We need a cordless robotic pool cleaner for the spring range of a pool and garden chain. They'll take about 30,000 a year, reopen the price every autumn, and send back anything that leaks or won't sink. Their customers own family pools of up to 80 m², 2.7 m deep, with floors sloping up to 15°. They want to lower it in, leave it alone and empty it without tools. To hit the shelf price it has to leave our factory at about €65.

It should run two hours on a charge while filtering 8 m³/h, catch anything over 0.2 mm and hold half a kilo of wet dirt. It must be IP68 at full depth, sink and settle upright when lowered in by hand, and stand chlorine, salt and sun. It must charge from the 12.6 V charger we already buy, so the pack is 11.1 V nominal, and the label will say 33 W. Keep it under 3.5 kg dry and inside a 360 × 340 × 290 mm carton space, ready to use. People will haul it out full of water with one hand, so count on a 60 N pull. With the robot closed, a child's finger (the 5.6 mm probe of IEC 61032) mustn't reach anything that is driven.

We have our own moulding hall, toolroom and assembly line. Outside we can call on sheet-metal and stamping shops, turners, die casters, extruders, rubber moulders, converters of foam and cloth, board assemblers, harness makers and the usual catalogue suppliers.

**Design reasoning**

**What the pool asks for**

At 2.7 m the water presses with 0.27 bar. The robot will weigh only about 4.5 N in water. Half a kilo of wet sand brings that to about 7.5 N, so a 15° slope pulls back with 7.5 × sin 15° = 1.9 N, or about 2.2 N with the bearings. On land the hard case is the 60 N pull on the handle.

**Pushing without grip**

Driven wheels would need a friction coefficient above tan 15° = 0.27, with all the weight on them. Slimy tile doesn't promise that. More weight would help, but it eats the 3.5 kg, and a gearmotor with its own seal eats the €65.

The filtered water has to leave anyway, so I let it push. Through a 46 mm duct, 8 m³/h leaves at 1.34 m/s, and 2.22 kg/s × 1.34 m/s gives just under 3 N. While the jet stays that narrow, it beats 2.2 N whatever the floor is like. The two 80 mm wheels and the two end rollers run free.

**One pump for each direction**

A single reversed propeller would blow the dirt back out of the filter. A single pump with a diverter saves a motor but needs a driven valve. I use two identical pumps back to back and run one at a time. A hinged flap closes the idle outlet.

Each 44 mm propeller has a 32 mm pitch. At 3,500 rpm that is 1.87 m/s, which leaves 28% slip at the wanted flow. It needs an estimated 30 mN m, or 0.03 × 367 rad/s = 11 W at the shaft. A brushed RS-555 motor wound for 4,800 rpm at 12 V idles near 4,440 rpm at 11.1 V, so 3,500 under load is in reach without gears. Its own bearings carry the 3 N of thrust. Brushless motors would last longer, but the cost aim rules them out.

**From the floor to the jet**

Two 100 × 18 mm slots, 8 mm above the floor, take water in at 0.6 m/s. Soft flaps over them keep the dirt in when the pump stops. Dirt settles in a tray. The water rises through polyester mesh with 180 µm openings and 10 mm of foam, then reaches the pumps. The mesh lies flat under the whole pump chamber because that gives it a 186 mm square opening, where the water moves at only 7 cm/s. A cartridge standing round the pumps would have to be sealed round both outlet ducts.

**A dry pod**

Motors, cells and boards share one sealed pod, so only the fin sensor's lead leaves it, through a gland. The case and motor caps are PBT with 30% glass, which keeps its shape at the seals. The lid is clear polycarbonate so that the lamps show through. A silicone gasket 2.4 mm high is squeezed into a 1.8 mm groove by ten screws. Each shaft runs through two greased lip seals.

The charger fixes three cells in series. Cells of 2.6 Ah would last only about 97 minutes at the full flow, so I take 3.5 Ah cells of the same size: 3.5 Ah × 11.1 V = 39 Wh, about 36 of it usable. A second row of cells would give time to spare, but the cost aim keeps it at three. They sit in a well that the pool cools, behind a wall that parts them from the motors.

**Noticing the wall, and leaving on a new heading**

A bumper switch at each end notices only what touches it. A fin that leans in the passing water notices any stop. It swings 30° each way, and steel weights bring it upright when the robot stands still. A magnet in its rocker then faces a potted Hall switch, and the controller changes pumps. On a 15° slope the magnet hangs 22 × sin 15° = 5.7 mm aside, so the switch's reach must be tried there. The fin is tough TPU, which folds over when knocked.

Mapping the pool would need sensors that the price doesn't allow. Instead the nose roller runs straight, and the tail roller is set by hand in one of four notches. It stands 125 mm from the wheel axis, so at 3° the run back is an arc of 125 / tan 3° = 2.4 m radius. The tail roller hangs 2 mm clear of the floor until the jet tips the robot on to it.

**Sinking the right way up**

Four foam floats sit high under the deck, and two stainless bars of 20 × 80 × 10 mm, 0.25 kg together, lie low in the tray. By estimate this puts the centre of mass 8 mm below that of buoyancy. Trapped air is the danger: about 0.46 litres would float the robot. Vents in the handle, under the charging cap and over the tail roller let it out.

**Lifting and emptying**

The handle is a hollow loop on six screws. Two side arches, pinned to the chassis, reach over the shell and snap shut. A pull of about 11 N opens each, then the top lifts off and the filter comes out. Ribs in the tray stop the top from closing on an upturned filter. A flap in the floor drains the tray as the robot leaves the water.

**Tools for 30,000 a year**

At this volume mould tools pay for nearly every housing piece:

- **Most outer pieces:** ASA, for sun.
- **Chassis:** ABS, since it faces the floor.
- **Wheels and rollers:** PP, which runs wet on stainless steel.
- **Metal pieces made for us:** 316 stainless, turned, sawn, headed or stamped.
- **Mesh, filter foam and pads:** die-cut.

I avoid acetal, which chlorine attacks. Walls are mostly 2.5 to 3.4 mm with draft, and slides are spent only where a hole or catch lies across the draw. Motors, seals, pack, socket, gland, magnet, brush, plugs and screws are bought. Most screws are one 2.9 mm thread-forming size.

**Leads, assembly and repair**

Every lead reaches the main board by a keyed plug. Only the two motors' plugs are alike, and those may change places. The pod is built and air-tested first. Deck and handle are screwed to the shell from below, then come nozzles, fin, pod and floats. The chassis gets its flaps, ballast, brush, rollers and wheels, then the filter. The upper body goes on, and the latches are pinned. For a new battery, the charging cap and the fin sensor are unscrewed first, then the pod comes out downward and its lid comes off.

**Check against the brief**

- **Size:** met, 304 × 327 × 255 mm with fin and handle, in a space of 340 × 360 × 290.
- **Mass:** met by estimate, 3.1 kg of the 3.5 allowed.
- **Two hours at 8 m³/h:** to be tested. Where 2.6 Ah cells would last about 97 minutes, I expect 97 × 3.5 / 2.6 = 130 from these, at the price of a dearer pack. The extra 10 minutes rest on an estimated draw, so a full charge must be timed in the pool, and the flow measured as the voltage falls.
- **80 m²:** to be tested. At an estimated 16 m/min, a 100 mm path covers 192 m² in two hours, or 2.4 passes on chance headings.
- **15° slope:** to be tested. There is about 0.7 N in hand, and the open flap hangs in the jet. If the jet spreads over the nozzle's 23 cm² mouth, its push falls to about 2.2 N, so it has to be measured, and the mouth narrowed if it falls short.
- **0.2 mm dirt:** missed in part. What comes in from the floor must pass 180 µm mesh, but the pumps also draw a little unfiltered water round the pod, from the deck's vent and its 0.3 mm joints, and some through a 1.2 mm gap over the idle outlet flap's hinge, which needs a lip. A seal round the pod and a roof over the opening above each pump cage must close the way in from the deck, with a soft flap that lets air out but no water in; whether all the air still leaves, and the water above the filter still drains, has to be tested.
- **0.5 kg of dirt:** met by estimate; the tray holds about 2.3 litres, and that much wet sand fills about 0.3.
- **IP68 at 2.7 m:** to be tested. The lid's creep between its screws is the weak spot; the squeeze it leaves the gasket has to be worked out.
- **Sinks upright:** missed in part, the rest to be tested. Held at 30 to 45° the tail keeps its air, so the user must let the robot hang from its handle until the bubbles stop. The shell needs another vent where that air gathers; its place and size must be found by trial.
- **60 N pull:** missed at the latches, and the handle still has to be tested. The most loaded handle screw is pulled by only about 11 N, but the lower hull and its water hang from the two snap latches. A knock could drop them on someone's foot, so each latch needs a lock that the thumb frees first. Its form, its spring and its room beside the latch's sprung tongue have to be worked out, then tried with the robot full of water.
- **Child's finger:** met with the robot closed. The widest gap in the outlet grille is 5.1 mm against the probe's 5.6, and the filter bars the way from below. With the robot open, water probes keep the motors off in air. Opened under water they could still run, so the pump cages have a slim bar just inside each screw: without it the gap there would be about 11 mm, with it 4.7 mm is left on each side.
- **Charger and 33 W:** met for the voltage, 3 × 4.2 = 12.6 V, and the label. 33 W is 3 A × 11.1 V nominal, though a full pack can give 38 W; at 8 m³/h the robot draws about 17 W. The charger's plug still has to be matched to the socket.
- **No tools to empty:** met; both latches open by hand.
- **Chlorine, salt and sun:** to be tested.
- **€65:** not costed; pieces, tools and assembly must be priced before release. Free wheels, brushed motors, three cells, and the same pump and nozzle at both ends serve it.

The model that follows still lacks four changes: the latch locks, the seal and roofs that close the way in round the pod, the lips over the outlet flaps' hinges, and the shell's other vent. All four hold up its release, the latch locks first, because without them someone could be hurt.

design.py (build123d, millimetres) builds the pieces and their assembly, and ends with product, the parts list, where each made piece names the folder of its shop programs. Its other words: bodies: what moves as one, the first standing still; joins: how the copies of a body hold; joints: a tree, each at 0 in the pose drawn; after: joints that move first; holds_by: the pair that keeps a setting, or hand, or load; stops: copies that meet at the end of a range; rolls: how it runs on the floor; cables: drawn only; order: each copy with the way it comes from, and how far; show: about six seconds of the product at work; comes_out: pulls right out; along: threaded on before the wire is fixed; limbs: a latch, tab or flap that bends as part of its piece; yearly: how many are made in a year; spec: the ratings, loads, sizes and flows of such a product; drives: what moves each axis; tools: tool points with their payload. Part 1 of 3:

FILE: design.py
"""Cordless pool cleaner: two propellers on a sealed pod filter the water and push it along. x across, nose toward -y."""

import functools
import math

from build123d import *


# ---- mouldings and their screws
WALL = 3.4  # shell and chassis
PANEL = 2.6  # deck, handle strip, surrounds, latches
GAP = 0.3  # between mouldings
DRAFT, LEAST_DRAFT = math.tan(math.radians(0.7)), math.tan(math.radians(0.52))
BOSS_D, PILOT_D, CLEAR_D = 6.4, 2.3, 3.2  # for 2.9 screws
HARD_PILOT_D = 2.45  # for 2.9 screws in the glass-filled pod
SMALL_BOSS_D, SMALL_PILOT_D, SMALL_CLEAR_D = 4.8, 1.85, 2.5  # for 2.2 screws
LARGE_WASHER = (3.7, 11, 0.8)  # ISO 7093 M3.5
UP, DOWN, AFT, ACROSS = (0, 0, 1), (0, 0, -1), (0, 1, 0), (1, 0, 0)

# ---- shell: its creases from the skirt up, each from the nose round the right side to the tail
SKIRT_Z, SKIRT_TOP, LEDGE_Z = 41, 62, 67
SKIRT = [(0, -156), (47, -155), (93, -148), (128, -128), (143, -89), (146, -44), (146, 2), (146, 44), (138, 82), (116, 116), (85, 143), (44, 157), (0, 160)]
LEDGE = [(0, -152), (46, -150), (90, -143), (123, -123), (137, -86), (140, -43), (141, 2), (140, 43), (133, 80), (112, 112), (82, 138), (43, 152), (0, 155)]
SWOOSH = [(0, -148, 88), (45, -146, 88), (89, -140, 85), (121, -121, 81), (132, -85, 81), (132, -43, 89), (127, 1, 106), (124, 41, 116), (120, 77, 119), (107, 107, 117), (81, 125, 115), (41, 132, 114), (0, 133, 114)]
SHOULDER = [(0, -137, 147), (42, -135, 147), (82, -130, 146), (108, -113, 143), (116, -81, 141), (116, -42, 139), (114, 0, 137), (111, 38, 136), (105, 72, 136), (95, 99, 136), (75, 114, 136), (38, 118, 136), (0, 119, 136)]
BROW = [(0, -131, 156), (40, -129, 155), (76, -123, 154), (99, -107, 153), (107, -77, 152), (107, -40, 152), (104, 0, 151), (100, 36, 149), (95, 67, 148), (87, 91, 146), (69, 107, 145), (36, 111, 146), (0, 112, 146)]
WELL = [(0, -112, 160), (36, -109, 159), (67, -102, 158), (86, -87, 157), (92, -64, 158), (92, -34, 158), (90, 0, 158), (88, 33, 156), (86, 63, 154), (80, 86, 152), (64, 97, 151), (33, 100, 152), (0, 100, 153)]
SCOOP = [0, 0, 0, 0, 0, -1, -2, -2.5, -2, -1, -0.5, 0, 0]  # hollow of the flank under the swoosh
SWELL = [0, 0, 1, 2, 0, -1, 0, 0.5, 1, 1, 0.5, 0, 0]  # fullness above it
BLENDS = [2, 2, 3, 3, 4]  # how far each crease is rounded, from the skirt's top to the brow
PLATE_Z, PLATE = 138, 2.5  # floor under deck and handle
PLATE_UNDER = PLATE_Z - PLATE
SEAM_Y, FIN_SEAM_Y = 4, 11  # where the handle begins, on the right and on the fin's side
TAIL_BAND = [(80, 86, 2), (74.5, 106, 0), (64.5, 133, 0)]  # shell that stands between the handle's arms
WHEEL_Y = 12
FENDER = [(61.5, 30, 0), (60.5, 83, 4), (42, 84, 8), (0, 115, 56)]  # (y from the wheel's axis, z, radius)
FENDER_X, FENDER_LEAN, ARCH_R = 147, 1, 44
CHAMBER, CHAMBER_R, CHAMBER_RIB = 100, 30, 1.8  # rib round the suction chamber
BULKHEAD_Y = 100.8  # where the nozzles seat on that rib

# ---- deck, its trim and what stands in it
CROWN = [(-121, 158), (-92, 164.7), (-52, 168.3), (-12, 168), (28, 166.7), (58, 164.5), (84, 161), (97, 157), (107, 149)]  # (y, z) on the centre line
CROWN_R = 455  # across
TRIM_INSIDE = [(0, -99), (33, -97), (60, -90), (75, -77), (82, -57), (83, -31), (82, -3), (74, 23), (40, 43), (0, 48)]
TRIM_END = [(70, -17, 0), (86.5, 0, 2), (110, 0, 0)]
BUTTON_AT, BUTTON_D, BUTTON_TOP = (0, 7), 19, 168.5
CAP_AT, CAP_D, CAP_TOP = (-33, 5), 26, 175.5
CAP_HOLE, VENT_D = 19, 5  # the deck's hole under that cap, and the vents that let the air out so that the robot sinks
LIGHT_Y, LIGHT_L, LIGHT_W = -31.5, 42, 8
LAMPS_Y = [-38.5 + 7 * k for k in range(4)]
DECK_SCREWS, DECK_SEAT = [(x, y) for x in (-59, 59) for y in (-80, 80)], 146.5
TRIM_SCREWS = [(-33, -105), (33, -105), (-87.5, -42), (87.5, -42)]
FLOAT, FLOAT_POST_D, FLOAT_POST_L = (50, 32, 46), 9.6, 26

# ---- handle: outer edge, inner edge, the brow's inset and height, height at the inner edge
HANDLE = [((113.3, -5), (90.7, -5), 9, 151, 158), ((111, 24), (89.7, 23), 9, 149.5, 156.5), ((107.5, 54), (88, 52), 9, 148.5, 154.5), ((100, 84), (83.5, 80), 6.5, 149, 152.5), ((89, 112), (75.5, 107), 3, 150.5, 152),
          ((78, 138), (65.5, 133), 2, 153.5, 154.5), ((64, 160), (55, 150), 2, 156, 156.5), ((38, 169.5), (36, 156), 2, 157.5, 158), ((0, 172), (0, 158.5), 2, 158, 158.5)]
GRIP_FROM, GRIP_RISE, GRIP_END = 112, 0.19, 170.6  # where its underside leaves the shell, and its slope; a flat land for the gate
HANDLE_VENTS = [(97, 48), (59, 152)]
HANDLE_WALL, GRIP_RIBS_X = 3.2, (-45, -27, -9, 9, 27, 45)
HANDLE_SCREWS = [(side * x, y) for side in (1, -1) for x, y in ((94.5, 21), (92, 57), (88, 82))]

# ---- the two outlets; outlines are (x, z, radius), right half
AXIS_Z, MOUTH_Y, DUCT_D = 110, 146, 46
NOSE_FACE, TAIL_FACE = ((-152, 66), (-137, 144), 440), ((150, 66), (108, 146), 330)  # two points (y, z) on the centre line, radius in plan
NOSE_WINDOW = [(65, 70, 18), (88, 144, 1.5)]
NOSE_DISH, NOSE_FLOOR, NOSE_FLOOR_Y = [(57.5, 80, 10), (78, 139, 3)], [(48, 82.5, 7), (51, 137, 7)], -122
NOSE_TRIM_TOP, NOSE_SINK, TRIM_T = 137, 0.8, 1.8
TAIL_RECESS = [(50, 68.5, 6), (85, 120, 10), (86.5, 175, 0)]
TAIL_TRIM, TAIL_TRIM_INSIDE = [(47, 73, 6), (73, 119, 6), (49, 144, 12)], [(42, 82, 3), (63, 118, 4), (45, 138.5, 8)]
TAIL_LAP, NOSE_PEG, TAIL_PEG = 1.5, (25, 75), (25, 78.3)  # of the trim over its window, and the trims' pegs
COLLAR = [(46.5, 83, 8), (26, 135.8, 9)]  # flare round the nozzle's root
NOSE_TABS, TAIL_TABS, TAB = [(77, 124), (67, 92)], [(61, 110), (50, 88)], (1.4, 4, 0.6)  # snap tabs: thickness, width, barb
NOZZLE_SCREW_X, NOZZLE_SCREW_Z, EAR, HEAD_HOLE = 42, 107, 2.5, 5.9  # nozzle to surround; the heads locate both in the bulkhead
OUTLET_SCREW_X, OUTLET_SCREW_OUT, SHELF_Z, SHELF_L = 5, 4.5, 75.5, 9  # up through a shelf of the bulkhead into the nozzle's feet
MOUTH, MOUTH_RIM = [(37.5, -20, 5), (20, 20, 7)], 3.6  # about the pump's axis
NOZZLE_L = MOUTH_Y - BULKHEAD_Y
FLAP_PIN_UP, FLAP_PIN_IN, FLAP_PIN = 16.5, 3.2, (2, 49)
KNUCKLE_D, KNUCKLE_L, KNUCKLE_PLAY = 4.6, 33, 0.2  # between the nozzle's shoulders
FLAP_HUB, FLAP_RIBS = (-2, 5), [(90, 17), (-27, 31), (207, 31)]  # on the flap's face: height over the pump's axis and diameter; angle and length
KNURL_L, PIN_GRIP = 3.5, 0.02  # knurl on the outer end of each hinge pin, which is drawn plain, and how much its holes are under size

# ---- fin; outlines are (x, z)
FIN_Y, FIN_PIVOT_Z, FIN_T, FIN_SWING, FIN_LEAN = -1, 143, 3.4, 30, 3.5
FIN_BACK = [(-116.5, 152.5), (-115.5, 173), (-113.3, 197), (-113.6, 222), (-116.3, 241), (-116, 250), (-110, 254), (-93, 252.5), (-78, 245), (-67, 236), (-62.5, 223), (-64.5, 210), (-69, 199)]
FIN_CHIN = [(-72, 196.5), (-86, 191), (-97, 185.5), (-101.5, 179), (-102.3, 169), (-102.5, 160), (-102.5, 152.5)]
FIN_STEPS = [([(-107, 243), (-90, 240.5), (-78, 234), (-72, 224), (-78, 204)], [(-102.5, 194), (-102.5, 219)]), ([(-97, 235), (-90, 233.5), (-84, 230), (-80, 224), (-86, 210)], [(-94, 207), (-95, 222)])]
ROCKER_X, ROCKER_W, FIN_SLOT = -102.5, 14.5, 18
BEAD_D, BEAD_UP, BEAD_FLAT = 5.4, 6.2, 1.9  # root of the fin
MAGNET, MAGNET_DOWN, WEIGHT, WEIGHTS_DOWN = (6, 3), 22, (14, 6), (46, 65)  # the weights right the fin in air and in water
SLEEVE_D, SLEEVE_L = 4.5, 15

# ---- latches
HINGE_X, HINGE_PIN = 148, (2.5, 14)
LATCH_X, LATCH_LEAN, LATCH_ARCH_R, LATCH_ARCH_Z, FOOT_R = 152, 2, 51, 44, 4.2
LUG_Y, LUG_W, LUG_R, GUSSET_Z = 57, 6, 2.7, 31
CATCH_X, CATCH_Z, CATCH_DEPTH, TONGUE_L, TONGUE_LIFT = 142.5, 99.9, 1.5, 15, 6.2  # bead of the latch and its groove in the fender
LATCH_OPEN = 127  # where it lies on the floor

# ---- chassis
FLOOR_Z, RIM_H, LIP_H = 8, 3, 6
HULL = [(46, 8), (31, 11), (18, 18), (9, 28), (4, 39)]  # (inside the skirt, z)
NOSE_RIB, NOSE_RIBS_X, NOSE_RIB_W = [(25, 15), (11, 21), (4, 38.5)], [29 + 10.5 * k for k in range(6)], 5
TUB_X, TUB_Y, TUB_R, TUB_TOP = 121.5, 110.5, 50, 65  # dirt tray, outside
WHEEL_D, WHEEL_W, WHEEL_X, TREADS = 80, 24, 125, 24
WHEEL_Z = WHEEL_D / 2
HUB_L, HUB_CAP_D, SPOKE_Z, SPOKE_TURN = 14.7, 20, 22.5, -5
CATCH_LEDGE_Z, CATCH_LEDGE_SPAN = 19, 32  # three ledges in the hub hold its cap
AXLE_D, AXLE_L, AXLE_TAP = 8, 280, 12
ROLLER_Y, ROLLER_D, ROLLER_FLANGE_D, ROLLER_W, ROLLER_PIN = 137, 24, 30, 16, (4, 24)
NOSE_ROLLER_Z, TAIL_ROLLER_Z = ROLLER_FLANGE_D / 2, ROLLER_FLANGE_D / 2 + 2
POCKET_X, POCKET_Y, POCKET_Z = 27, 119, 42  # recess of each roller
TAIL_VENT = (-21, 149)  # in the roof of the tail's recess, which is uppermost while the robot hangs by its handle
FORK_SCREW_X, FORK_T = 19, 2.5
STEER, STEER_SETTINGS = 3, (-7, -2, 3, 8)  # of the tail roller: tail first it runs on an arc of 2.4 m radius (1.0, 3.6, 2.4 or 0.9), nose first straight
STEER_PLATE, KINGPIN_D, KINGPIN_L, STOP_PEG_D, STOP_PEG_R = 12.5, 7, PLATE + 0.1, 3, 9.5
DETENT_X, DETENT_Y, DETENT_T, DETENT_LIFT = (18.5, 25), (-8, 12), 2, 3.5  # sprung arm of the steering fork
TOOTH, TOOTH_R, TOOTH_ANGLE = (1.5, 0.3, 0.8), 23.5, 22  # on that arm: base, tip, height
INLET_Y, INLET, THROAT_Z, INLET_HINGE, INLET_OPEN = 64, (100, 18), 24, 15, 70
LEAF_W, LEAF_T, LEAF_WEB, LEAF_STRIP, LEAF_REACH = 107, 2, (6, 0.8), 12, 27  # inlet flap: its hinge is a thin web, between a clamped strip and the leaf
KEEPER_X, KEEPER_BACK, KEEPER_T, KEEPER_SPIGOT_D = 32, 7.5, 2.5, 4.8  # screws of the bar that clamps that strip
BRUSH, BRUSH_Z, BRUSH_SCREW_X, BRUSH_ROW, BRUSH_TIP = (120, 14, 2.5), 16, 48, 3.5, 0.3  # in a channel under the axle; the tips touch once the wheels' play is taken up
BRUSH_Y, BRUSH_SCREW_Y = WHEEL_Y + BRUSH_ROW, WHEEL_Y + BRUSH_ROW + 2
BALLAST, BALLAST_X, BALLAST_Z, BALLAST_SCREW_Y, BALLAST_HOLE = (20, 80, 10), 80, 16, 28, 3.5  # under the axle
BALLAST_SCREWS = [(side * BALLAST_X, WHEEL_Y + way * BALLAST_SCREW_Y) for side in (-1, 1) for way in (-1, 1)]
DRAIN_FLAP, DRAIN_SCREWS, DRAIN_SINK, SPIGOT_D = (60, 40, 1), [(-18, -14.5), (18, -14.5)], 0.75, 5
DRAIN_Y, DRAIN_Z = -23, 11.5  # its recess keeps the screws' heads above the hull's bottom
SCREEN, SCREEN_Y, SCREEN_Z = (55, 27), DRAIN_Y + 4.5, 18  # mesh over the drain, on a rim that stands above the settled dirt
KEY_RIB_X, KEY_RIB_Y, KEY_RIB_Z = 64, 93, 58  # a filter that is laid in upside down stands on these, and the top won't shut

# ---- filter
FRAME_T, MESH, FOAM, FOAM_T = 2.5, 194, 190, 10
MESH_T = 0.2  # polyester screen with 180 micron openings; drawn as a closed sheet
MESH_Z, FOAM_Z = TUB_TOP + 1, TUB_TOP + 4
GRID_Z, GRID_RIM, GRID_PITCH = FOAM_Z + FOAM_T, CHAMBER - 3.6, 38  # the grid that holds the foam down against the flow
GRID_BARB, GRID_BARBS_Y = (10, 1, 1.6), (-40, 40)  # width, reach, height

# ---- pod
POD_X, POD_Y, POD_R, POD_WALL, POD_FLOOR, POD_TOP, POD_FLANGE = 72, 54, 10.5, 3, 115, 140, 4
LID_TOP, LID_PILOT = POD_TOP + POD_WALL, 7
LID_SCREWS = [(sx * 78, 0) for sx in (1, -1)] + [(sx * x, sy * y) for x, y in ((73, 55), (24, 60)) for sx in (1, -1) for sy in (1, -1)]
POD_HANGERS, HANGER_H = [(x, y) for x in (-80, 80) for y in (-26, 26)], 8
GROOVE, CORD = (2.8, 1.8), (1.8, 2.4)  # width, height
LID_RIM, LID_BOSS_H = (2, 10), 6.5  # rib over the gasket, which keeps the lid flat between its screws, and the bosses that are webbed to it
TUBE_D, TUBE_BORE, MOTOR_Y = 47.2, 39.2, 62
CAP_RING = (39, 2)
CAP_SCREW_R, CAP_SCREW_ANGLES, CAP_PLATE = 28.5, (30, 150, 270), 2.5
MOTOR_D, MOTOR_L, MOTOR_PILOT, MOTOR_HOLES, SHAFT_D, SHAFT_FLAT = 35.8, 57, (13, 4.5), 25, 3.175, 1.2  # face of an RS-555 motor
SEAL, SEAL_Z = (10, 3.5), 6
PROPELLER_D, PROPELLER_PITCH, BLADE_SPAN, PROPELLER_Z, PROPELLER_L = 44, 32, 90, 17, 12
GUARD_L, GRILLE_HUB, GRILLE_RINGS, GRILLE_H = CHAMBER - 1.8 - MOTOR_Y, (12, 1.6), (11.3, 17.4), 4.5  # no gap passes the 5.6 mm child's finger of IEC 61032
PAD, CAP_WASHER = (24, 56, 3), (13.2, 2.5)  # as cut: the lid squeezes the pad to 2, the socket the washer to 2
CELL_D, PACK_L, PACK_X, PACK_TOP = 19, 70, 47.5, POD_TOP - 2  # three sleeved 18650 cells in a triangle, in a well that the water cools
PARTITION_X, PARTITION_TOP = 23, 134  # wall between motors and cells
BOARD_T = 1.6
MAIN_BOARD, MAIN_AT, MAIN_HOLES = (44, 76), (-45, -11, 123), [(x, y) for x in (-18.5, 18.5) for y in (-34.5, 34.5)]
KEY_BOARD, KEY_AT, KEY_HOLES = (18, 72), (0, -6, 132), [(0, 31), (0, -4.5)]
PLUG_SERIES = {"XH": (2.5, 2.45, 3.4, 2.35, 7, 9.8), "PH": (2, 1.95, 2.8, 1.7, 6, 8)}  # JST: pitch; from pin 1 to the end, the front and the back; height of header and of plug
# series, ways, and pin 1 on the main board; the others follow along y. Only the two motors' plugs are alike, and these may change places
PLUGS = {"nose motor": ("XH", 2, 16, -26), "pack": ("XH", 4, 16, -5), "tail motor": ("XH", 2, 16, 23.5),
         "keys": ("XH", 6, -17, -26), "charger": ("XH", 3, -17, -5), "fin": ("PH", 3, -17, 10), "probes": ("PH", 2, -17, 23.5)}
PLUG_NAMES = {("XH", 2): "Two-way plug", ("XH", 3): "Three-way plug", ("XH", 4): "Four-way plug", ("XH", 6): "Six-way plug", ("PH", 2): "Small two-way plug", ("PH", 3): "Small three-way plug"}
KEY_PLUG_X, KEY_PLUG_Y, SWITCH_H = -8.2, 22.5, 17
BUTTON_SEAT, SOCKET_SEAT, SOCKET_TOP, SOCKET_D = 158, 160, 171.5, 14  # the socket has an M14 x 1 thread
SOCKET_HEX, SOCKET_LIP, SOCKET_POCKET = 20, (12.6, 2.5), 2  # its flange, its plain sealing lip, and the depth of the lid's pocket that keeps it from turning
RING_Z, RING_T, RING_REACH, RING_SCREW_R = BUTTON_SEAT + 1.6, 1.5, 28, 15.5  # squeezes the button's flange from 2 to 1.6
STEM_D, STEM_GAP = 7, 0.2  # the button's stem, and its play over the switch
CAP_Z, CAP_DEPTH, CAP_TAP = 173.5, 10, 8.5  # roof of the charging cap's bore, and the depths of bore and tap: 6.5 of full thread, of which the socket takes 5.5
GLAND_AT, GLAND_D = (-56, 39), 8
PROBES = [(-36, 34), (-36, 45)]
SENSOR_AT = (-95.5, FIN_Y, FIN_PIVOT_Z - MAGNET_DOWN)


# ======== forms that many pieces share

def slab(x0, x1, y0, y1, z0, z1):
    return Solid.make_box(x1 - x0, y1 - y0, z1 - z0, Plane((x0, y0, z0)))


def pin(at, d, length, way=UP):
    return Solid.make_cylinder(d / 2, length, Plane(at, z_dir=way))


def post(at, d, length, way=UP, draft=DRAFT):
    """A round post, d across at its start, that widens along way."""
    return Solid.make_cone(d / 2, d / 2 + length * draft, length, Plane(at, z_dir=way))


def pair(shape):
    return [shape, shape.mirror(Plane.YZ)]


def flanks(shape):
    """A shape drawn about the right wheel's axis, in its place on both sides."""
    return pair(shape.translate((0, WHEEL_Y, 0)))


def ends(shape):
    return [shape, shape.rotate(Axis.Z, 180)]


def both(half):
    """The corners of a right half, and of its mirror image."""
    return [*half, *[(-c[0], *c[1:]) for c in half[::-1] if c[0]]]


def oblong(x, y, radius=0, at=(0, 0)):
    """The corners of a rectangle that reaches x and y from its middle."""
    return [(at[0] + sx * x, at[1] + sy * y, radius) for sx, sy in ((1, -1), (1, 1), (-1, 1), (-1, -1))]


def outline(corners, place, grow=0.0):
    """A closed wire through corners (u, v, radius), anticlockwise, grown outward; place(u, v) sets it in space."""
    bends = []
    for before, (u, v, radius), after in zip(corners[-1:] + corners, corners, corners[1:] + corners[:1]):
        come, go = (Vector(u, v) - Vector(*before[:2])).normalized(), (Vector(*after[:2]) - Vector(u, v)).normalized()
        turn = math.atan2(come.cross(go).Z, come.dot(go))
        out = Vector(come.Y + go.Y, -come.X - go.X).normalized()
        corner, hand = Vector(u, v) + out * (grow / math.cos(turn / 2)), math.copysign(1, turn)
        r = max(radius + hand * grow, 0.4) if radius else 0
        leg, rise = r * math.tan(abs(turn) / 2), r / math.cos(turn / 2) - r
        bends.append([corner - come * leg, corner - out * (hand * rise), corner + go * leg] if r else [corner])
    edges = []
    for bend, following in zip(bends, bends[1:] + bends[:1]):
        if len(bend) == 3:
            edges.append(Edge.make_three_point_arc(*[place(p.X, p.Y) for p in bend]))
        a, middle, b = [Vector(place(p.X, p.Y)) for p in (bend[-1], (bend[-1] + following[0]) / 2, following[0])]
        edges.append(Edge.make_line(a, b) if (a + b - middle * 2).length < 1e-6 else Edge.make_spline([a, middle, b]))
    return Wire(edges)


def level(axis, at):
    """Sets (u, v) on the plane square to that axis: (y, z) for x, (x, z) for y, (x, y) for z."""
    return {"x": lambda u, v: (at, u, v), "y": lambda u, v: (u, at, v), "z": lambda u, v: (u, v, at)}[axis]


def prism(corners, axis, start, end, grow=0.0, draft=0.0):
    """An outline drawn along an axis; with draft it widens from start to end."""
    first = outline(corners, level(axis, start), grow)
    if draft:
        return Solid.make_loft([first, outline(corners, level(axis, end), grow + draft * abs(end - start))], ruled=True)
    return Solid.extrude(Face(first), Vector(level(axis, end - start)(0, 0)))


def turned(profile, at=(0, 0)):
    """A profile (radius, z) turned about an upright axis."""
    return Solid.revolve(Face(Wire.make_polygon([(r, 0, z) for r, z in profile])), 360, Axis.Z).translate((*at, 0))


def sector(profile, span):
    """A profile (radius, z) turned through span about z, as far to each side of x."""
    return Solid.revolve(Face(Wire.make_polygon([(r, 0, z) for r, z in profile])), span, Axis.Z).rotate(Axis.Z, -span / 2)


def tangents(half):
    full = [Vector(-half[1][0], *half[1][1:]), *[Vector(*p) for p in half], Vector(-half[-2][0], *half[-2][1:])]
    return [(b - a).normalized() for a, b in zip(full, full[2:])]


def inset(half, by, z):
    """A half plan, moved inward and set at a height."""
    plan = [p[:2] for p in half]
    return [(x - by * t.Y, y + by * t.X, z) for (x, y), t in zip(plan, tangents(plan))]


def ring(half):
    """A smooth closed curve through a right half and its mirror image."""
    points = [Vector(p) for p in half]
    points += [Vector(-p.X, p.Y, p.Z) for p in points[-2:0:-1]]
    count, curve = len(points), Edge.make_spline(points, periodic=True, parameters=list(range(len(points) + 1)))
    slopes = [Vector(curve.geom_adaptor().DN(k, 1)) for k in range(count)]
    arcs = [[(k + j) % count for j in range(3)] for k in range(1, count, 2)]
    return Wire([Edge.make_spline([points[k] for k in arc], [slopes[arc[0]], slopes[arc[-1]]], parameters=[0, 1, 2], scale=False) for arc in arcs])


def plan_prism(half, z0, z1, by=0.0, draft=DRAFT):
    """A smooth plan drawn upward; with draft it narrows as it rises."""
    return Solid.make_loft([ring(inset(half, by, z0)), ring(inset(half, by + draft * (z1 - z0), z1))], ruled=True)


def pilot(at, length, way=UP, d=PILOT_D):
    """The hole for a thread-forming screw, from its mouth inward."""
    return post(at, d + 0.08, length, way, -LEAST_DRAFT)


def screw_boss(at, length, way=UP, d=BOSS_D, hole=PILOT_D):
    return post(at, d, length, way).cut(pilot(at, length, way, hole))


# ======== shell

@functools.cache
def skin(wall):
    """The shell's flanks as a solid, wall inside their outer face."""
    creases = [[Vector(p) for p in crease] for crease in (inset(SKIRT, 0, SKIRT_Z), inset(SKIRT, 0.6, SKIRT_TOP), inset(LEDGE, 0, LEDGE_Z), SWOOSH, SHOULDER, BROW, WELL)]
    creases[-1] = [p + (p - q).normalized() * 5 for p, q in zip(creases[-1], creases[-2])]
    net = [creases[0]]
    for low, high, bulge in zip(creases, creases[1:], (None, None, SCOOP, SWELL, None, None)):
        along = tangents([tuple(p) for p in low])
        net += [[(a + b) / 2 + t.cross(b - a).normalized() * 2 * (bulge[i] if bulge else 0) for i, (a, b, t) in enumerate(zip(low, high, along))], high]
    rows = []
    for k, row in enumerate(net):
        rows.append([])
        for i, (p, t) in enumerate(zip(row, tangents([tuple(p) for p in row]))):
            normals = [t.cross(net[j + 1][i] - net[j][i]).normalized() for j in (max(k - 1, 0), min(k, len(net) - 2))]
            rows[-1].append(p - (normals[0] + normals[1]) * (wall / (1 + normals[0].dot(normals[1]))))
    rows[0] = [Vector(p.X, p.Y, SKIRT_Z - wall) for p in rows[0]]
    joints = [rows[0]]
    for k in range(1, len(rows) - 2):
        crease, middle, blend = (rows[k + 1], rows[k], BLENDS[k // 2]) if k % 2 else (rows[k], rows[k + 1], BLENDS[k // 2 - 1])
        joints.append([c + (m - c) * min(blend / (m - c).length, 0.6) for c, m in zip(crease, middle)])
    joints.append(rows[-1])
    wires = [ring(joint) for joint in joints]
    faces = []
    for k, control in enumerate(rows[1:-1]):
        middle = [(a + c * 2 + b) / 4 for a, c, b in zip(joints[k], control, joints[k + 1])]
        straight = k in (0, 2, 8, 10)
        faces += Shell.make_loft([wires[k], wires[k + 1]] if straight else [wires[k], ring(middle), wires[k + 1]], ruled=straight).faces()
    lid = ring(inset([tuple(p) for p in joints[-1]], 6, 178 - wall))
    faces += [*Shell.make_loft([wires[-1], lid], ruled=True).faces(), Face(lid), Face(wires[0])]
    return Solid(Shell(faces)).fix()


def behind(face, depth):
    """All that lies depth or more behind the nose's or the tail's leaning, curved face."""
    low, high, radius = Vector(0, *face[0]), Vector(0, *face[1]), face[2]
    slant = (high - low).normalized()
    inward = slant.cross(Vector(1, 0, 0)) * -math.copysign(1, low.Y)
    return Solid.make_cylinder(radius - depth, 320, Plane(low + inward * radius - slant * 140, x_dir=(1, 0, 0), z_dir=slant))


def upon(face, depth):
    """Sets (x, z) on that face, depth behind it."""
    (y0, z0), (y1, z1), radius = face
    lean = math.atan2(abs(y1 - y0), z1 - z0)
    sunk = lambda x: (radius - math.sqrt((radius - depth) ** 2 - x * x)) / math.cos(lean)
    return lambda x, z: (x, y0 + (y1 - y0) * (z - z0) / (z1 - z0) - math.copysign(1, y0) * sunk(x), z)


def inboard_of(x, lean):
    """All that lies inboard of a side face, which is at x at the skirt's height and leans in."""
    slope = math.tan(math.radians(lean))
    return prism([(60, 0, 0), (x + SKIRT_Z * slope, 0, 0), (x - (130 - SKIRT_Z) * slope, 130, 0), (60, 130, 0)], "y", -90, 90)


def top_seat(wall):
    """What deck and handle take out of the shell's top."""
    floor = PLATE_Z - wall
    behind_seams = [(-140, FIN_SEAM_Y, 0), (0, FIN_SEAM_Y, 0), (0, SEAM_Y, 0), (140, SEAM_Y, 0), (140, 140, 0), (-140, 140, 0)]
    arms = prism(behind_seams, "z", floor, 190, wall, DRAFT).cut(prism(both(TAIL_BAND), "z", floor - 1, 191, -wall, -DRAFT))
    return [arms, plan_prism(WELL, floor, 190, -wall, -DRAFT)]


@functools.cache
def shell_form(wall):
    """The whole shell as a solid, wall inside its outer face."""
    fender = prism(both(FENDER), "x", 105, 160, -wall) & inboard_of(FENDER_X - wall, FENDER_LEAN) & slab(0, 200, -90, 90, SKIRT_Z - wall, 130)
    with BuildPart() as form:
        add(skin(wall))
        add(flanks(fender))
        for seat in top_seat(wall * PLATE / WALL):
            add(seat, mode=Mode.SUBTRACT)
        add(prism(both(TAIL_RECESS), "y", 90, 180, wall).cut(behind(TAIL_FACE, wall)), mode=Mode.SUBTRACT)
    return form.part


def wheel_openings():
    """Wheel arches, and notches for the latches' feet."""
    notches = [slab(HINGE_X - 6, 160, y - 8.5, y + 8.5, SKIRT_Z - 8, SKIRT_Z + FOOT_R + 1) for y in (-LUG_Y, LUG_Y)]
    return [side for cut in (pin((TUB_X, 0, WHEEL_Z), 2 * ARCH_R, 160 - TUB_X, ACROSS), *notches) for side in flanks(cut)]


def outlet_openings(way):
    """Window, duct and holes for the screws' heads, of the nose (-1) or the tail (1)."""
    if way < 0:
        windows = [prism(both(NOSE_WINDOW), "y", -BULKHEAD_Y, -200).cut(slab(-100, 100, NOSE_FLOOR_Y + 4, 0, PLATE_UNDER - 0.5, 170))]
    else:
        windows = [prism(both(TAIL_TRIM), "y", BULKHEAD_Y, 200, -TAIL_LAP).cut(top_seat(PLATE)[1])]  # it stops at the wall of the deck's well
    holes = [(0, AXIS_Z, DUCT_D), (-NOZZLE_SCREW_X, NOZZLE_SCREW_Z, HEAD_HOLE), (NOZZLE_SCREW_X, NOZZLE_SCREW_Z, HEAD_HOLE)]
    return windows + [pin((x, way * (CHAMBER - 3), z), d, 6, (0, way, 0)) for x, z, d in holes]


def outlet_shelves(low, high=SHELF_Z):
    """The plans of the shelves under the tail's and the nose's nozzle, between two heights.."""
    return ends(slab(-OUTLET_SCREW_X - 4, OUTLET_SCREW_X + 4, CHAMBER + 0.4, BULKHEAD_Y + SHELF_L, low, high))


def outlet_screw_places():
    return [(way * x, way * (BULKHEAD_Y + OUTLET_SCREW_OUT), SHELF_Z - PLATE) for way in (-1, 1) for x in (OUTLET_SCREW_X, -OUTLET_SCREW_X)]


def fin_openings():
    """Slot of the fin's rocker, whose ends are its stops, and the hole of its screw."""
    half = [(FIN_SLOT / 2, -7.5, 1), (FIN_SLOT / 2, 6.5, 0), (FIN_SLOT / 2 + 9, 22, 0)]
    slot = prism([(FIN_Y + y, FIN_PIVOT_Z + z, r) for y, z, r in both(half)], "x", ROCKER_X + GAP, -200)
    return [slot, pilot((ROCKER_X, FIN_Y, FIN_PIVOT_Z), 8.5, ACROSS)]


def deck_screw_holes():
    """Up through the floats' posts."""
    head, tip = DECK_SEAT - PLATE, PLATE_UNDER - FLOAT_POST_L
    return [turned([(0, tip), (3.4, tip), (3, head), (CLEAR_D / 2, head), (CLEAR_D / 2, DECK_SEAT), (0, DECK_SEAT)], at) for at in DECK_SCREWS]


@functools.cache
def make_shell():
    foot = TUB_TOP + FRAME_T
    with BuildPart() as room:
        add(shell_form(WALL))
        # rib round the suction chamber, which presses on the filter frame
        square = oblong(CHAMBER, CHAMBER, CHAMBER_R)
        add(prism(square, "z", foot, 170, CHAMBER_RIB / 2, LEAST_DRAFT).cut(prism(square, "z", foot, 170, -CHAMBER_RIB / 2, -LEAST_DRAFT)), mode=Mode.SUBTRACT)
        # boss of the fin's screw
        add(prism([(FIN_Y + 2.7, FIN_PIVOT_Z - 3, 2), (FIN_Y + 2.9, 165, 0), (FIN_Y - 2.9, 165, 0), (FIN_Y - 2.7, FIN_PIVOT_Z - 3, 2)], "x", ROCKER_X - 0.5, -91), mode=Mode.SUBTRACT)
        # over the tail's shelf no core can reach into the brow
        add(outlet_shelves(PLATE_Z, 160)[0], mode=Mode.SUBTRACT)
        # posts of the floats
        add([post((x, y, PLATE_UNDER - FLOAT_POST_L), FLOAT_POST_D, FLOAT_POST_L + 1) for x, y in DECK_SCREWS], mode=Mode.SUBTRACT)
    with BuildPart() as opening:  # for the pod's lid and the guards
        with BuildSketch(Plane.XY.offset(PLATE_UNDER - 1)):
            RectangleRounded(2 * (POD_X + POD_FLANGE + 0.7), 2 * (POD_Y + POD_FLANGE + 0.7), POD_R + POD_FLANGE)
            RectangleRounded(44, 176, 5)
            with Locations(*LID_SCREWS):
                Circle(BOSS_D / 2 + 0.9)
            with Locations(*TRIM_SCREWS, *HANDLE_SCREWS):
                Circle(CLEAR_D / 2)
        extrude(amount=PLATE + 2)
    with BuildPart() as shell:
        add(shell_form(0))
        add(room.part, mode=Mode.SUBTRACT)
        add([*wheel_openings(), *outlet_openings(-1), *outlet_openings(1), *fin_openings()], mode=Mode.SUBTRACT)
        add(opening.part, mode=Mode.SUBTRACT)
        add(outlet_shelves(SHELF_Z - PLATE))
        add([pin(at, CLEAR_D, PLATE) for at in outlet_screw_places()], mode=Mode.SUBTRACT)
        # seats of the deck and bosses of the pod
        add([post((x, y, DECK_SEAT), FLOAT_POST_D, DECK_SEAT - PLATE_Z + 1, DOWN) for x, y in DECK_SCREWS] + [post((x, y, PLATE_Z + HANGER_H), 6, HANGER_H + 1, DOWN) for x, y in POD_HANGERS])
        add([*deck_screw_holes(), *[pilot((x, y, PLATE_UNDER), PLATE + HANGER_H) for x, y in POD_HANGERS]], mode=Mode.SUBTRACT)
        # grooves for the latches' beads
        add(flanks(prism([(CATCH_X - 0.6, CATCH_Z - 0.25, 0), (CATCH_X + 0.7, CATCH_Z - 0.25, 0), (CATCH_X + 2.8, CATCH_Z + 2.75, 0), (CATCH_X - 3.6, CATCH_Z + 2.75, 0)], "y", -8, 8)), mode=Mode.SUBTRACT)
    return shell.part


# ======== deck and handle

def dome(sink):
    """All that lies sink or more below the deck's crown."""
    points = []
    for before, (y, z), after in zip(CROWN[:1] + CROWN, CROWN, CROWN[1:] + CROWN[-1:]):
        t = Vector(0, after[0] - before[0], after[1] - before[1]).normalized()
        points.append(Vector(0, y + sink * t.Z, z - sink * t.Y))
    feet = [Vector(0, p.Y, 120) for p in (points[-1], points[0])]
    side = Face(Wire([Edge.make_spline(points), *Wire.make_polygon([points[-1], *feet, points[0]], close=False).edges()]))
    axis = Axis((0, 0, 170 - CROWN_R), AFT)
    return Solid.revolve(side.rotate(axis, -15), 30, axis)


def trim_zone(grow, floor):
    """The U-shaped place of the deck's trim, and all outside it."""
    return prism(both([(110, -140, 0), *TRIM_END[::-1]]), "z", floor - 1, 181, grow, DRAFT).cut(plan_prism(TRIM_INSIDE, floor - 2, 182, grow))


@functools.cache
def deck_form(wall):
    floor = PLATE_Z - wall
    with BuildPart() as form:
        add(plan_prism(WELL, floor, 180, GAP + wall))
        add(trim_zone(wall, floor), mode=Mode.SUBTRACT)
        add(dome(wall), mode=Mode.INTERSECT)
    return form.part


def deck_notches():
    """Over the pod's front bosses."""
    return [prism(oblong(5, 3.6, 0, (x, y)), "z", PLATE_Z + HANGER_H + GAP, PLATE_Z - 1, 0, 0.03) for x, y in POD_HANGERS if y < 0]


@functools.cache
def make_deck():
    with BuildPart() as room:
        add(deck_form(PANEL))
        add([screw_boss((x, y, DECK_SEAT), 18) for x, y in DECK_SCREWS], mode=Mode.SUBTRACT)
    with BuildPart() as deck:
        add(deck_form(0))
        add(room.part, mode=Mode.SUBTRACT)
        add(deck_notches(), mode=Mode.SUBTRACT)
        with BuildSketch(Plane.XY.offset(BUTTON_SEAT)):
            with Locations(BUTTON_AT):
                Circle(BUTTON_D / 2 + 0.2)
            with Locations(CAP_AT):
                Circle(CAP_HOLE / 2)
                with Locations((CAP_HOLE / 2, 0)):  # vent under the cap's skirt
                    Circle(VENT_D / 2)
            with Locations((0, LIGHT_Y)):
                SlotOverall(LIGHT_L, LIGHT_W, rotation=90)
        extrude(amount=15, mode=Mode.SUBTRACT)
    return deck.part


@functools.cache
def make_deck_trim():
    with BuildPart() as trim:
        add(plan_prism(WELL, 150, 180, GAP))
        add(trim_zone(-GAP, 150), mode=Mode.INTERSECT)
        add(dome(-0.5), mode=Mode.INTERSECT)
        add(dome(PANEL - 0.5), mode=Mode.SUBTRACT)
        add([post((x, y, PLATE_Z), 5.8, 30) & dome(0.9) for x, y in TRIM_SCREWS])
        add([pilot((x, y, PLATE_Z), 18.5) for x, y in TRIM_SCREWS], mode=Mode.SUBTRACT)
    return trim.part


@functools.cache
def handle_form(wall):
    """The handle's loop as a solid that reaches below the shell's top, wall inside its outer face."""
    stations = HANDLE + [((-o[0], o[1]), (-i[0], i[1]), *rest) for o, i, *rest in HANDLE[-2::-1]]
    sections = []
    for outer, inner, brow_in, brow_z, top in stations:
        across = Vector(*inner) - Vector(*outer)
        width, low, lean = across.length, PLATE_Z - 4 - wall, brow_in * 4 / (brow_z - PLATE_Z)
        corners = [(-lean * (1 + wall / 4), low, 0), (width + 0.15, low, 0), (width - 0.4, top, 2.8 if brow_in > 3 else 3), (brow_in, brow_z, 6 if brow_in > 3 else 4)]
        sections.append(outline(corners, lambda s, z: Vector(*outer, z) + across * (s / width), -wall))
    return Solid.make_loft(sections)


def under_handle(rise):
    """All that lies below the handle's underside, raised by so much."""
    z = PLATE_Z + rise
    return prism([(-30, 120, 0), (190, 120, 0), (190, z + GRIP_RISE * (190 - GRIP_FROM), 0), (GRIP_FROM, z, 0), (-30, z, 0)], "x", -130, 130)


@functools.cache
def make_handle():
    with BuildPart() as room:
        add(handle_form(HANDLE_WALL))
        add([screw_boss((x, y, PLATE_Z), 16, d=6) for x, y in HANDLE_SCREWS], mode=Mode.SUBTRACT)
        add([prism(oblong(0.7, 20, 0, (x, 160)), "z", PLATE_Z, 170, 0, DRAFT).cut(under_handle(PANEL)) for x in GRIP_RIBS_X], mode=Mode.SUBTRACT)  # ribs, on which the strip bears
    with BuildPart() as handle:
        add(handle_form(0))
        add(room.part, mode=Mode.SUBTRACT)
        add([under_handle(0), slab(0, 130, -30, SEAM_Y + GAP, 120, 170), slab(-130, 0, -30, FIN_SEAM_Y + GAP, 120, 170), slab(-50, 50, GRIP_END, 190, 120, 170)], mode=Mode.SUBTRACT)
        add([vent for x, y in HANDLE_VENTS for vent in pair(pin((x, y, 144), 2.5, 18))], mode=Mode.SUBTRACT)  # let the air out
    return handle.part


def make_handle_strip():
    """Closes the grip from below."""
    with BuildPart() as strip:
        add(handle_form(HANDLE_WALL))
        add(under_handle(PANEL), mode=Mode.INTERSECT)
        add([under_handle(0), slab(-130, 130, -30, GRIP_FROM + 6, 120, 170), slab(-50, 50, GRIP_END - HANDLE_WALL, 190, 120, 170)], mode=Mode.SUBTRACT)
    return strip.part


# ======== outlets

def about_axis(half):
    return both([(x, AXIS_Z + z, r) for x, z, r in half])


def tab_slots(tabs, way):
    thick, wide, barb = TAB
    return [slot for x, z in tabs for slot in pair(slab(x - wide / 2 - 0.2, x + wide / 2 + 0.2, *sorted((way * 105, way * 170)), z - 0.1, z + thick + barb + 0.1))]


def tab_catch(x, z, face, depth):
    """The y at which a tab's barb catches behind its surround."""
    return upon(face, depth + PANEL + 0.05)(x + TAB[1] / 2, z)[1]


def snap_tabs(tabs, face, depth):
    """Tabs behind a trim, whose barbs point down."""
    (thick, wide, barb), way, made = TAB, math.copysign(1, face[0][0]), []
    for x, z in tabs:
        catch = tab_catch(x, z, face, depth)
        side = [(12, z), (0, z), (0, z - barb), (-0.6, z - barb), (-3.6, z + 0.3), (-3.6, z + thick - 0.1), (12, z + thick + 0.1)]
        taper = prism(oblong(wide / 2, 3, 0, (x, z)), "y", catch + way * 13, catch - way * 4, 0, -DRAFT)
        made += pair(prism([(catch + way * out, height, 0) for out, height in side], "x", x - wide, x + wide) & taper & behind(face, depth - 1))
    return made


def outlet_bosses(way):
    """From the nozzle's ears to the surround."""
    return [screw_boss((x, way * (BULKHEAD_Y + EAR), NOZZLE_SCREW_Z), 40, (0, way, 0), 5.8) for x in (-NOZZLE_SCREW_X, NOZZLE_SCREW_X)]


def trim_pegs(at, face, depth, play=0.0):
    """They locate a trim, so that its barbs stay caught."""
    return pair(post(upon(face, depth + PANEL + 1.5)(*at), 2.2 + play, 8, (0, math.copysign(1, face[0][0]), 0)))


def nozzle_hole(way):
    return prism(about_axis(MOUTH), "y", way * MOUTH_Y, way * BULKHEAD_Y, MOUTH_RIM + 0.2, DRAFT)


def nose_dish(wall):
    rim, floor = both(NOSE_DISH), both(NOSE_FLOOR)
    sections = [outline(rim, level("y", -175), wall), outline(rim, upon(NOSE_FACE, wall), wall), outline(floor, level("y", NOSE_FLOOR_Y + wall), wall)]
    return Solid.make_loft(sections, ruled=True)


def collar(place, way):
    """The flare round a nozzle; place(depth) is the face on which it stands. It runs on to both sides, to be trimmed."""
    root, neck, grow = both(COLLAR), about_axis(MOUTH), MOUTH_RIM + 2
    return Solid.make_loft([outline(root, level("y", way * 95)), outline(root, place(0.3)), outline(neck, place(-3.3), grow), outline(neck, level("y", way * 175), grow)], ruled=True)


@functools.cache
def make_nose_surround():
    with BuildPart() as room:
        add(behind(NOSE_FACE, NOSE_SINK + PANEL) & slab(-100, 100, -180, -95, 60, 160))
        add([nose_dish(PANEL - 0.2), *outlet_bosses(-1)], mode=Mode.SUBTRACT)
    with BuildPart() as surround:
        add(prism(both(NOSE_WINDOW), "y", -BULKHEAD_Y - 1, -175, -GAP))
        add(behind(NOSE_FACE, NOSE_SINK), mode=Mode.INTERSECT)
        add([nose_dish(0), room.part], mode=Mode.SUBTRACT)
        add(collar(lambda depth: level("y", NOSE_FLOOR_Y + depth), -1) & slab(-60, 60, NOSE_FLOOR_Y - 3, NOSE_FLOOR_Y + 1, 70, 150))
        add([nozzle_hole(-1), *tab_slots(NOSE_TABS, -1), *trim_pegs(NOSE_PEG, NOSE_FACE, NOSE_SINK, 0.2)], mode=Mode.SUBTRACT)
    return surround.part


@functools.cache
def make_nose_trim():
    with BuildPart() as trim:
        add(prism(both(NOSE_WINDOW), "y", -120, -175, -GAP))
        add([prism(both(NOSE_DISH), "y", -110, -180), slab(-100, 100, -180, -110, NOSE_TRIM_TOP, 160), slab(-76, 76, -180, -110, NOSE_TRIM_TOP - 4, 160)], mode=Mode.SUBTRACT)
        add(behind(NOSE_FACE, NOSE_SINK - TRIM_T), mode=Mode.INTERSECT)
        add(behind(NOSE_FACE, NOSE_SINK), mode=Mode.SUBTRACT)
        add(snap_tabs(NOSE_TABS, NOSE_FACE, NOSE_SINK))
        add([peg & behind(NOSE_FACE, NOSE_SINK - 0.5) for peg in trim_pegs(NOSE_PEG, NOSE_FACE, NOSE_SINK)])
    return trim.part


def tail_plate(corners, grow, depth, thick):
    """A plate on the tail's face, with its front at that depth."""
    return prism(both(corners), "y", 95, 170, grow) & behind(TAIL_FACE, depth).cut(behind(TAIL_FACE, depth + thick))


@functools.cache
def make_tail_surround():
    with BuildPart() as surround:
        add(tail_plate(TAIL_TRIM, -TAIL_LAP - GAP, 0, PANEL))
        add([boss & behind(TAIL_FACE, 1.5) for boss in outlet_bosses(1)])
        add(collar(lambda depth: upon(TAIL_FACE, depth), 1) & tail_plate(TAIL_TRIM_INSIDE, -GAP, -2.4, 3.4))
        add([nozzle_hole(1), *tab_slots(TAIL_TABS, 1), *trim_pegs(TAIL_PEG, TAIL_FACE, 0, 0.2)], mode=Mode.SUBTRACT)
    return surround.part


@functools.cache
def make_tail_trim():
    with BuildPart() as trim:
        add(tail_plate(TAIL_TRIM, 0, -TRIM_T, TRIM_T))
        add(prism(both(TAIL_TRIM_INSIDE), "y", 90, 175), mode=Mode.SUBTRACT)
        add(snap_tabs(TAIL_TABS, TAIL_FACE, 0))
        add([peg & behind(TAIL_FACE, -0.5) for peg in trim_pegs(TAIL_PEG, TAIL_FACE, 0)])
    return trim.part


def flap_pin_hole(d):
    return pin((-40, FLAP_PIN_UP, NOZZLE_L - FLAP_PIN_IN), d, 80, ACROSS)


def nozzle_pilots():
    """Up into the nozzle's feet."""
    return pair(pilot((OUTLET_SCREW_X, SHELF_Z - AXIS_Z, OUTLET_SCREW_OUT), 9.5, (0, 1, 0)))


def make_nozzle():
    """Stands on its back face, with the jet along z and y upward."""
    mouth, seat, pin_z = both(MOUTH), NOZZLE_L - 3, NOZZLE_L - FLAP_PIN_IN
    r, sole = KNUCKLE_D / 2, SHELF_Z - AXIS_Z
    with BuildPart() as nozzle:
        add(prism(mouth, "z", NOZZLE_L, 0, MOUTH_RIM, DRAFT))
        fillet(nozzle.faces().sort_by(Axis.Z)[-1].edges(), 1.2)
        with BuildSketch():  # ears
            with Locations((0, NOZZLE_SCREW_Z - AXIS_Z)):
                SlotCenterToCenter(2 * NOZZLE_SCREW_X, 9)
                with GridLocations(2 * NOZZLE_SCREW_X, 0, 2, 1):
                    Circle(CLEAR_D / 2, mode=Mode.SUBTRACT)
        extrude(amount=EAR)
        add(pair(prism(oblong(2.8, 6, 0, (OUTLET_SCREW_X, sole + 6)), "z", 0, OUTLET_SCREW_OUT + 3, 0, -LEAST_DRAFT)))  # feet
        add(prism(mouth, "z", seat - 2.5, 0, 1, DRAFT), mode=Mode.SUBTRACT)
        flap_seat = slab(-50, 50, -30, FLAP_PIN_UP - 3, seat - 2.5, seat).cut(prism(mouth, "z", seat - 3, seat, -2, DRAFT))
        shoulder = prism([(FLAP_PIN_UP - r, seat - 3, 0), (30, seat - 3, 0), (30, pin_z + r, 0), (FLAP_PIN_UP - r, pin_z + r, r)], "x", (KNUCKLE_L + KNUCKLE_PLAY) / 2, 40)
        add(prism(mouth, "z", seat - 2.5, NOZZLE_L, 0, DRAFT).cut(flap_seat, *pair(shoulder)), mode=Mode.SUBTRACT)
        add(prism(mouth, "z", NOZZLE_L - 0.8, NOZZLE_L + 0.2, -0.1, 1), mode=Mode.SUBTRACT)  # lead-in for the falling flap
        add([flap_pin_hole(FLAP_PIN[0] - PIN_GRIP), *nozzle_pilots()], mode=Mode.SUBTRACT)
    return nozzle.part


def make_outlet_flap():
    """About its pin, which runs along x; z points out of the nozzle."""
    end, notch, face = KNUCKLE_L / 2, -KNUCKLE_D / 2 - 0.4, FLAP_PIN_IN - 1.2
    with BuildPart() as flap:
        add(prism([(x, y - FLAP_PIN_UP, r) for x, y, r in both(MOUTH)], "z", FLAP_PIN_IN - 3, face, -0.9))
        add([slab(-40, 40, 0, 10, -5, 5), *pair(slab(end, 40, notch, 10, -5, 5))], mode=Mode.SUBTRACT)
        add(pin((-end, 0, 0), KNUCKLE_D, KNUCKLE_L, ACROSS))
        with BuildSketch(Plane.XY.offset(face)):  # hub and three ribs
            with Locations((0, FLAP_HUB[0] - FLAP_PIN_UP)):
                Circle(FLAP_HUB[1] / 2)
                for angle, length in FLAP_RIBS:
                    Rectangle(length, 1.1, rotation=angle, align=(Align.MIN, Align.CENTER))
        extrude(amount=0.8)
        add(pin((-40, 0, 0), FLAP_PIN[0] + 0.25, 80, ACROSS), mode=Mode.SUBTRACT)
    return flap.part


# ======== fin and latches

def make_fin():
    """About its pivot, which runs along x. Hard polyether TPU: the water bends it 2 mm, and a knock folds it over unharmed."""
    at = lambda points: [(x - ROCKER_X, z - FIN_PIVOT_Z) for x, z in points]
    with BuildPart() as fin:
        with BuildSketch(Plane.XZ):
            with BuildLine():
                Spline(*at(FIN_BACK))
                Line(*at([FIN_BACK[-1], FIN_CHIN[0]]))
                Spline(*at(FIN_CHIN))
                Line(*at([FIN_CHIN[-1], FIN_BACK[0]]))
            make_face()
        extrude(amount=FIN_T / 2, both=True)
        for step, (curve, back) in enumerate(FIN_STEPS, 1):  # the stepped relief, on both faces
            with BuildSketch(Plane.XZ.offset(FIN_T / 2 - 0.45 * step), Plane.XZ.offset(-FIN_T / 2 - 1)):
                with BuildLine():
                    Spline(*at(curve))
                    Line(*at([curve[-1], back[0]]))
                    Spline(*at([*back, curve[0]]))
                make_face()
            extrude(amount=1 + 0.45 * step, mode=Mode.SUBTRACT)
        add(keyhole(0.12) & slab(-20, 0, -5, 5, 0, 10))  # root and bead
    return fin.part


def keyhole(grow):
    """The fin's tapered root, and its seat in the rocker. The shell's face closes the seat's open end."""
    length = ROCKER_W - 2.5
    bead = post((0, 0, BEAD_UP), BEAD_D + 2 * grow, length, (-1, 0, 0), -LEAST_DRAFT) & prism(oblong(5, BEAD_FLAT + 2, 0, (0, BEAD_UP + 2)), "x", 0, -length, grow, -LEAST_DRAFT)
    return bead.fuse(prism(oblong(FIN_T / 2 + 0.12 + grow, 3, 0, (0, BEAD_UP + 3)), "x", 0, -length, 0, -LEAST_DRAFT))

def make_fin_rocker():
    """About its pivot; its inner face is at x = 0."""
    outward, head, tip = (-1, 0, 0), FIN_BACK[0][1] - FIN_PIVOT_Z, -WEIGHTS_DOWN[-1] - WEIGHT[0] / 2 - 1.7
    pockets = [(MAGNET_DOWN, *MAGNET), *[(down, *WEIGHT) for down in WEIGHTS_DOWN]]
    with BuildPart() as rocker:
        add(prism([(5.3, -5.3, 5.2), (5.3, head, 1), (-5.3, head, 1), (-5.3, -5.3, 5.2)], "x", 0, -ROCKER_W, 0, -LEAST_DRAFT))
        # tail with magnet and counterweights
        add(prism(both([(2, tip, 0), (6.5, -WEIGHTS_DOWN[-1], 0), (3.3, -12, 0), (4, 0, 0)]), "x", 0, -3.5, 0, -DRAFT))
        add([post((0, 0, -down), d + 3.4, length + 1.5, outward, -DRAFT) for down, d, length in pockets])
        add([post((0, 0, -down), d + 0.3, length, outward, -LEAST_DRAFT) for down, d, length in pockets], mode=Mode.SUBTRACT)
        add([post((0, 0, 0), SLEEVE_D + 0.2, ROCKER_W, outward, LEAST_DRAFT), keyhole(0)], mode=Mode.SUBTRACT)
    return rocker.part


def make_counterweight():
    with BuildPart() as slug:
        Cylinder(WEIGHT[0] / 2, WEIGHT[1], align=(Align.CENTER, Align.CENTER, Align.MIN))
        chamfer(slug.faces().sort_by(Axis.Z)[-1].edges(), 0.5)
    return slug.part


def latch_reach():
    """How far in the latch's flange goes."""
    return prism([(147.4, 20, 0), (190, 20, 0), (190, 130, 0), (139, 130, 0), (139.5, 92, 0), (140, 83, 0), (147, 75, 3), (147.4, SKIRT_Z, 0)], "y", -100, 100)


def lug_room(y):
    """The slot in a latch's foot."""
    room = [(HINGE_X - 6, SKIRT_Z - 6, 0), (HINGE_X + 5, SKIRT_Z - 6, 0), (HINGE_X + 5, SKIRT_Z + 1.2, 0), (HINGE_X + 2, SKIRT_Z + 1.3, 0), (HINGE_X, SKIRT_Z + LUG_R + GAP, 0), (HINGE_X - 6, SKIRT_Z + FOOT_R + 1, 0)]
    sides = prism(oblong(LUG_W / 2 + GAP, 10, 0, (y, SKIRT_Z)), "x", HINGE_X + 5, HINGE_X - 7, 0, DRAFT)
    return prism(room, "y", y - LUG_W, y + LUG_W).fuse(pin((HINGE_X, y - LUG_W, SKIRT_Z), 2 * (LUG_R + GAP), 2 * LUG_W, AFT)) & sides


def tongue_slot():
    return slab(CATCH_X + 2.4, CATCH_X + 3.9, -TONGUE_L, 7.5, 90, 110).fuse(slab(136, CATCH_X + 3.9, 6, 7.5, 90, 110))


def latch_pin_hole(y):
    return pin((HINGE_X, y - 8, SKIRT_Z), HINGE_PIN[0] - PIN_GRIP, 16, AFT)


@functools.cache
def make_latch():
    """The right one, with its wheel's axis at y = 0; turned round, it is the left one."""
    frame, crest = both(FENDER), CATCH_Z + CATCH_DEPTH
    rib = post((148.5, 0, crest + PANEL + 0.1), 1.5, 13.5, (-1, 0, 0), 0.02)
    with BuildPart() as latch:
        add(prism(frame, "x", 156, 130, PANEL + 0.1, DRAFT) & inboard_of(LATCH_X, LATCH_LEAN))
        add([rib.rotate(Axis((0, 0, crest - FENDER[-1][2]), ACROSS), side * turn) for turn in (23, 29, 35) for side in (1, -1)])  # grip ribs
        add(prism(frame, "x", 156, 130, 0.15, DRAFT) & inboard_of(LATCH_X - PANEL, LATCH_LEAN), mode=Mode.SUBTRACT)
        add(latch_reach(), mode=Mode.INTERSECT)
        add([pin((120, 0, LATCH_ARCH_Z), 2 * LATCH_ARCH_R, 50, ACROSS), slab(120, 170, -90, 90, 0, SKIRT_Z)], mode=Mode.SUBTRACT)
        for y in (-LUG_Y, LUG_Y):  # feet, hollow for the chassis's lugs
            half = HINGE_PIN[1] / 2 + 0.1
            waist = [(HINGE_X + out, y + side * (half - DRAFT * abs(out)), 0) for side in (-1, 1) for out in (5 * side, 0, -5 * side)]
            foot = [(HINGE_X + out * FOOT_R, SKIRT_Z + up * FOOT_R, 1.5 if out + up == 2 else FOOT_R - 0.1) for out, up, r in oblong(1, 1)]
            add(prism(foot, "y", y - 8, y + 8) & prism(waist, "z", SKIRT_Z - 5, SKIRT_Z + 5))
            add([lug_room(y), latch_pin_hole(y)], mode=Mode.SUBTRACT)
        # sprung tongue in the flange; its bead leads in at 45 degrees and lets go at 55
        add(prism([(CATCH_X - 2.4, CATCH_Z + 2.3, 0), (CATCH_X - 0.1, CATCH_Z, 0), (CATCH_X + 0.75, CATCH_Z, 0), (CATCH_X + 2.35, CATCH_Z + 2.3, 0)], "y", 0, 5))
        add(tongue_slot(), mode=Mode.SUBTRACT)
    return latch.part


# ======== chassis

def hull_ring(inside, z):
    """The skirt's plan, shrunk to lie so far inside it."""
    return ring([(x * (1 - inside / 146), y * (1 - inside / 158), z) for x, y in SKIRT])


def wheel_well(wall):
    """The right wheel's room, with the steps for its latch's feet."""
    plan = [(HINGE_X - 5.5, -47, 0), (HINGE_X - 5.5, -66, 0), (170, -66, 0), (170, 66, 0), (HINGE_X - 5.5, 66, 0), (HINGE_X - 5.5, 47, 0), (TUB_X, 46, 0), (TUB_X, -46, 0)]
    return prism(plan, "z", 0, 80, wall)


def roller_pocket(wall):
    return prism(oblong(POCKET_X, 25, 2, (0, POCKET_Y + 25)), "z", POCKET_Z + wall, 0, wall, DRAFT)


@functools.cache
def hull_form(wall):
    """The hull below its rim as a solid, wall inside its outer face."""
    rows = []
    for before, (inside, z), after in zip(HULL[:1] + HULL, HULL, HULL[1:] + HULL[-1:]):
        t = Vector(before[0] - after[0], after[1] - before[1]).normalized()
        rows.append((inside + wall * t.Y, z + wall * t.X))
    rows[0] = (rows[0][0], FLOOR_Z + wall)
    return Solid.make_loft([hull_ring(*row) for row in rows])


def hull_room(wall):
    """The hull's hollow, up through rim and lip. It widens only over the rim's foot, so that the wall runs on into the rim"""
    return hull_form(wall).fuse(plan_prism(SKIRT, HULL[-1][1] + wall / 3, 60, 4.4 + wall / 2.5, -DRAFT))


def tub(wall):
    return prism(oblong(TUB_X, TUB_Y, TUB_R), "z", TUB_TOP, 0, -wall, LEAST_DRAFT if not wall else -LEAST_DRAFT)


def inlet_slots():
    return [prism(oblong(INLET[0] / 2, INLET[1] / 2, 3, (0, y)), "z", THROAT_Z + 1, FLOOR_Z - 1, 0, DRAFT) for y in (-INLET_Y, INLET_Y)]


def axle_hole():
    return pin((-140, WHEEL_Y, WHEEL_Z), AXLE_D + 0.1, 280, ACROSS)


def hinge_holes():
    return pair(pin((HINGE_X, -200, SKIRT_Z), HINGE_PIN[0] + 0.25, 400, AFT))


def keeper_places():
    """Tops of the spigots that stand through the inlet flaps' strips."""
    return [(way * x, way * (INLET_Y + INLET_HINGE + KEEPER_BACK), THROAT_Z + LEAF_T) for way in (1, -1) for x in (KEEPER_X, -KEEPER_X)]


def floor_recesses(wall):
    """The brush's channel, and the drain flap's seat."""
    return [prism(oblong(BRUSH[0] / 2, BRUSH[1] / 2, 2, (0, BRUSH_Y)), "z", BRUSH_Z + wall, 0, wall + GAP, DRAFT),
            prism(oblong(DRAIN_FLAP[0] / 2, DRAIN_FLAP[1] / 2, 4, (0, DRAIN_Y)), "z", DRAIN_Z + DRAIN_SINK + wall, 0, wall + 1, DRAFT)]


def detent_tooth(z, play=0.0):
    """A radial ridge that stands on z, about the steering axis."""
    (base, tip, height), half = TOOTH, 2 + 6 * play
    section = [(base / 2 + play, z, 0), (tip / 2, z + height + 2 * play, 0), (-tip / 2, z + height + 2 * play, 0), (-base / 2 - play, z, 0)]
    return prism(section, "x", TOOTH_R - half, TOOTH_R + half).rotate(Axis.Z, TOOTH_ANGLE)


def steering_seat():
    """In the roof over the tail roller: the kingpin's hole, a notch for each setting, and the slot whose ends are the stops."""
    with BuildPart() as seat:
        with BuildSketch(Plane.XY.offset(POCKET_Z)):
            Circle(KINGPIN_D / 2 + 0.1)
            SlotArc(Edge.make_circle(STOP_PEG_R, start_angle=STEER_SETTINGS[0] - 90, end_angle=STEER_SETTINGS[-1] - 90), STOP_PEG_D + 0.2)
        extrude(amount=PLATE)
    return [cut.translate((0, ROLLER_Y, 0)) for cut in (*seat.solids(), *[detent_tooth(POCKET_Z, 0.04).rotate(Axis.Z, angle) for angle in STEER_SETTINGS])]
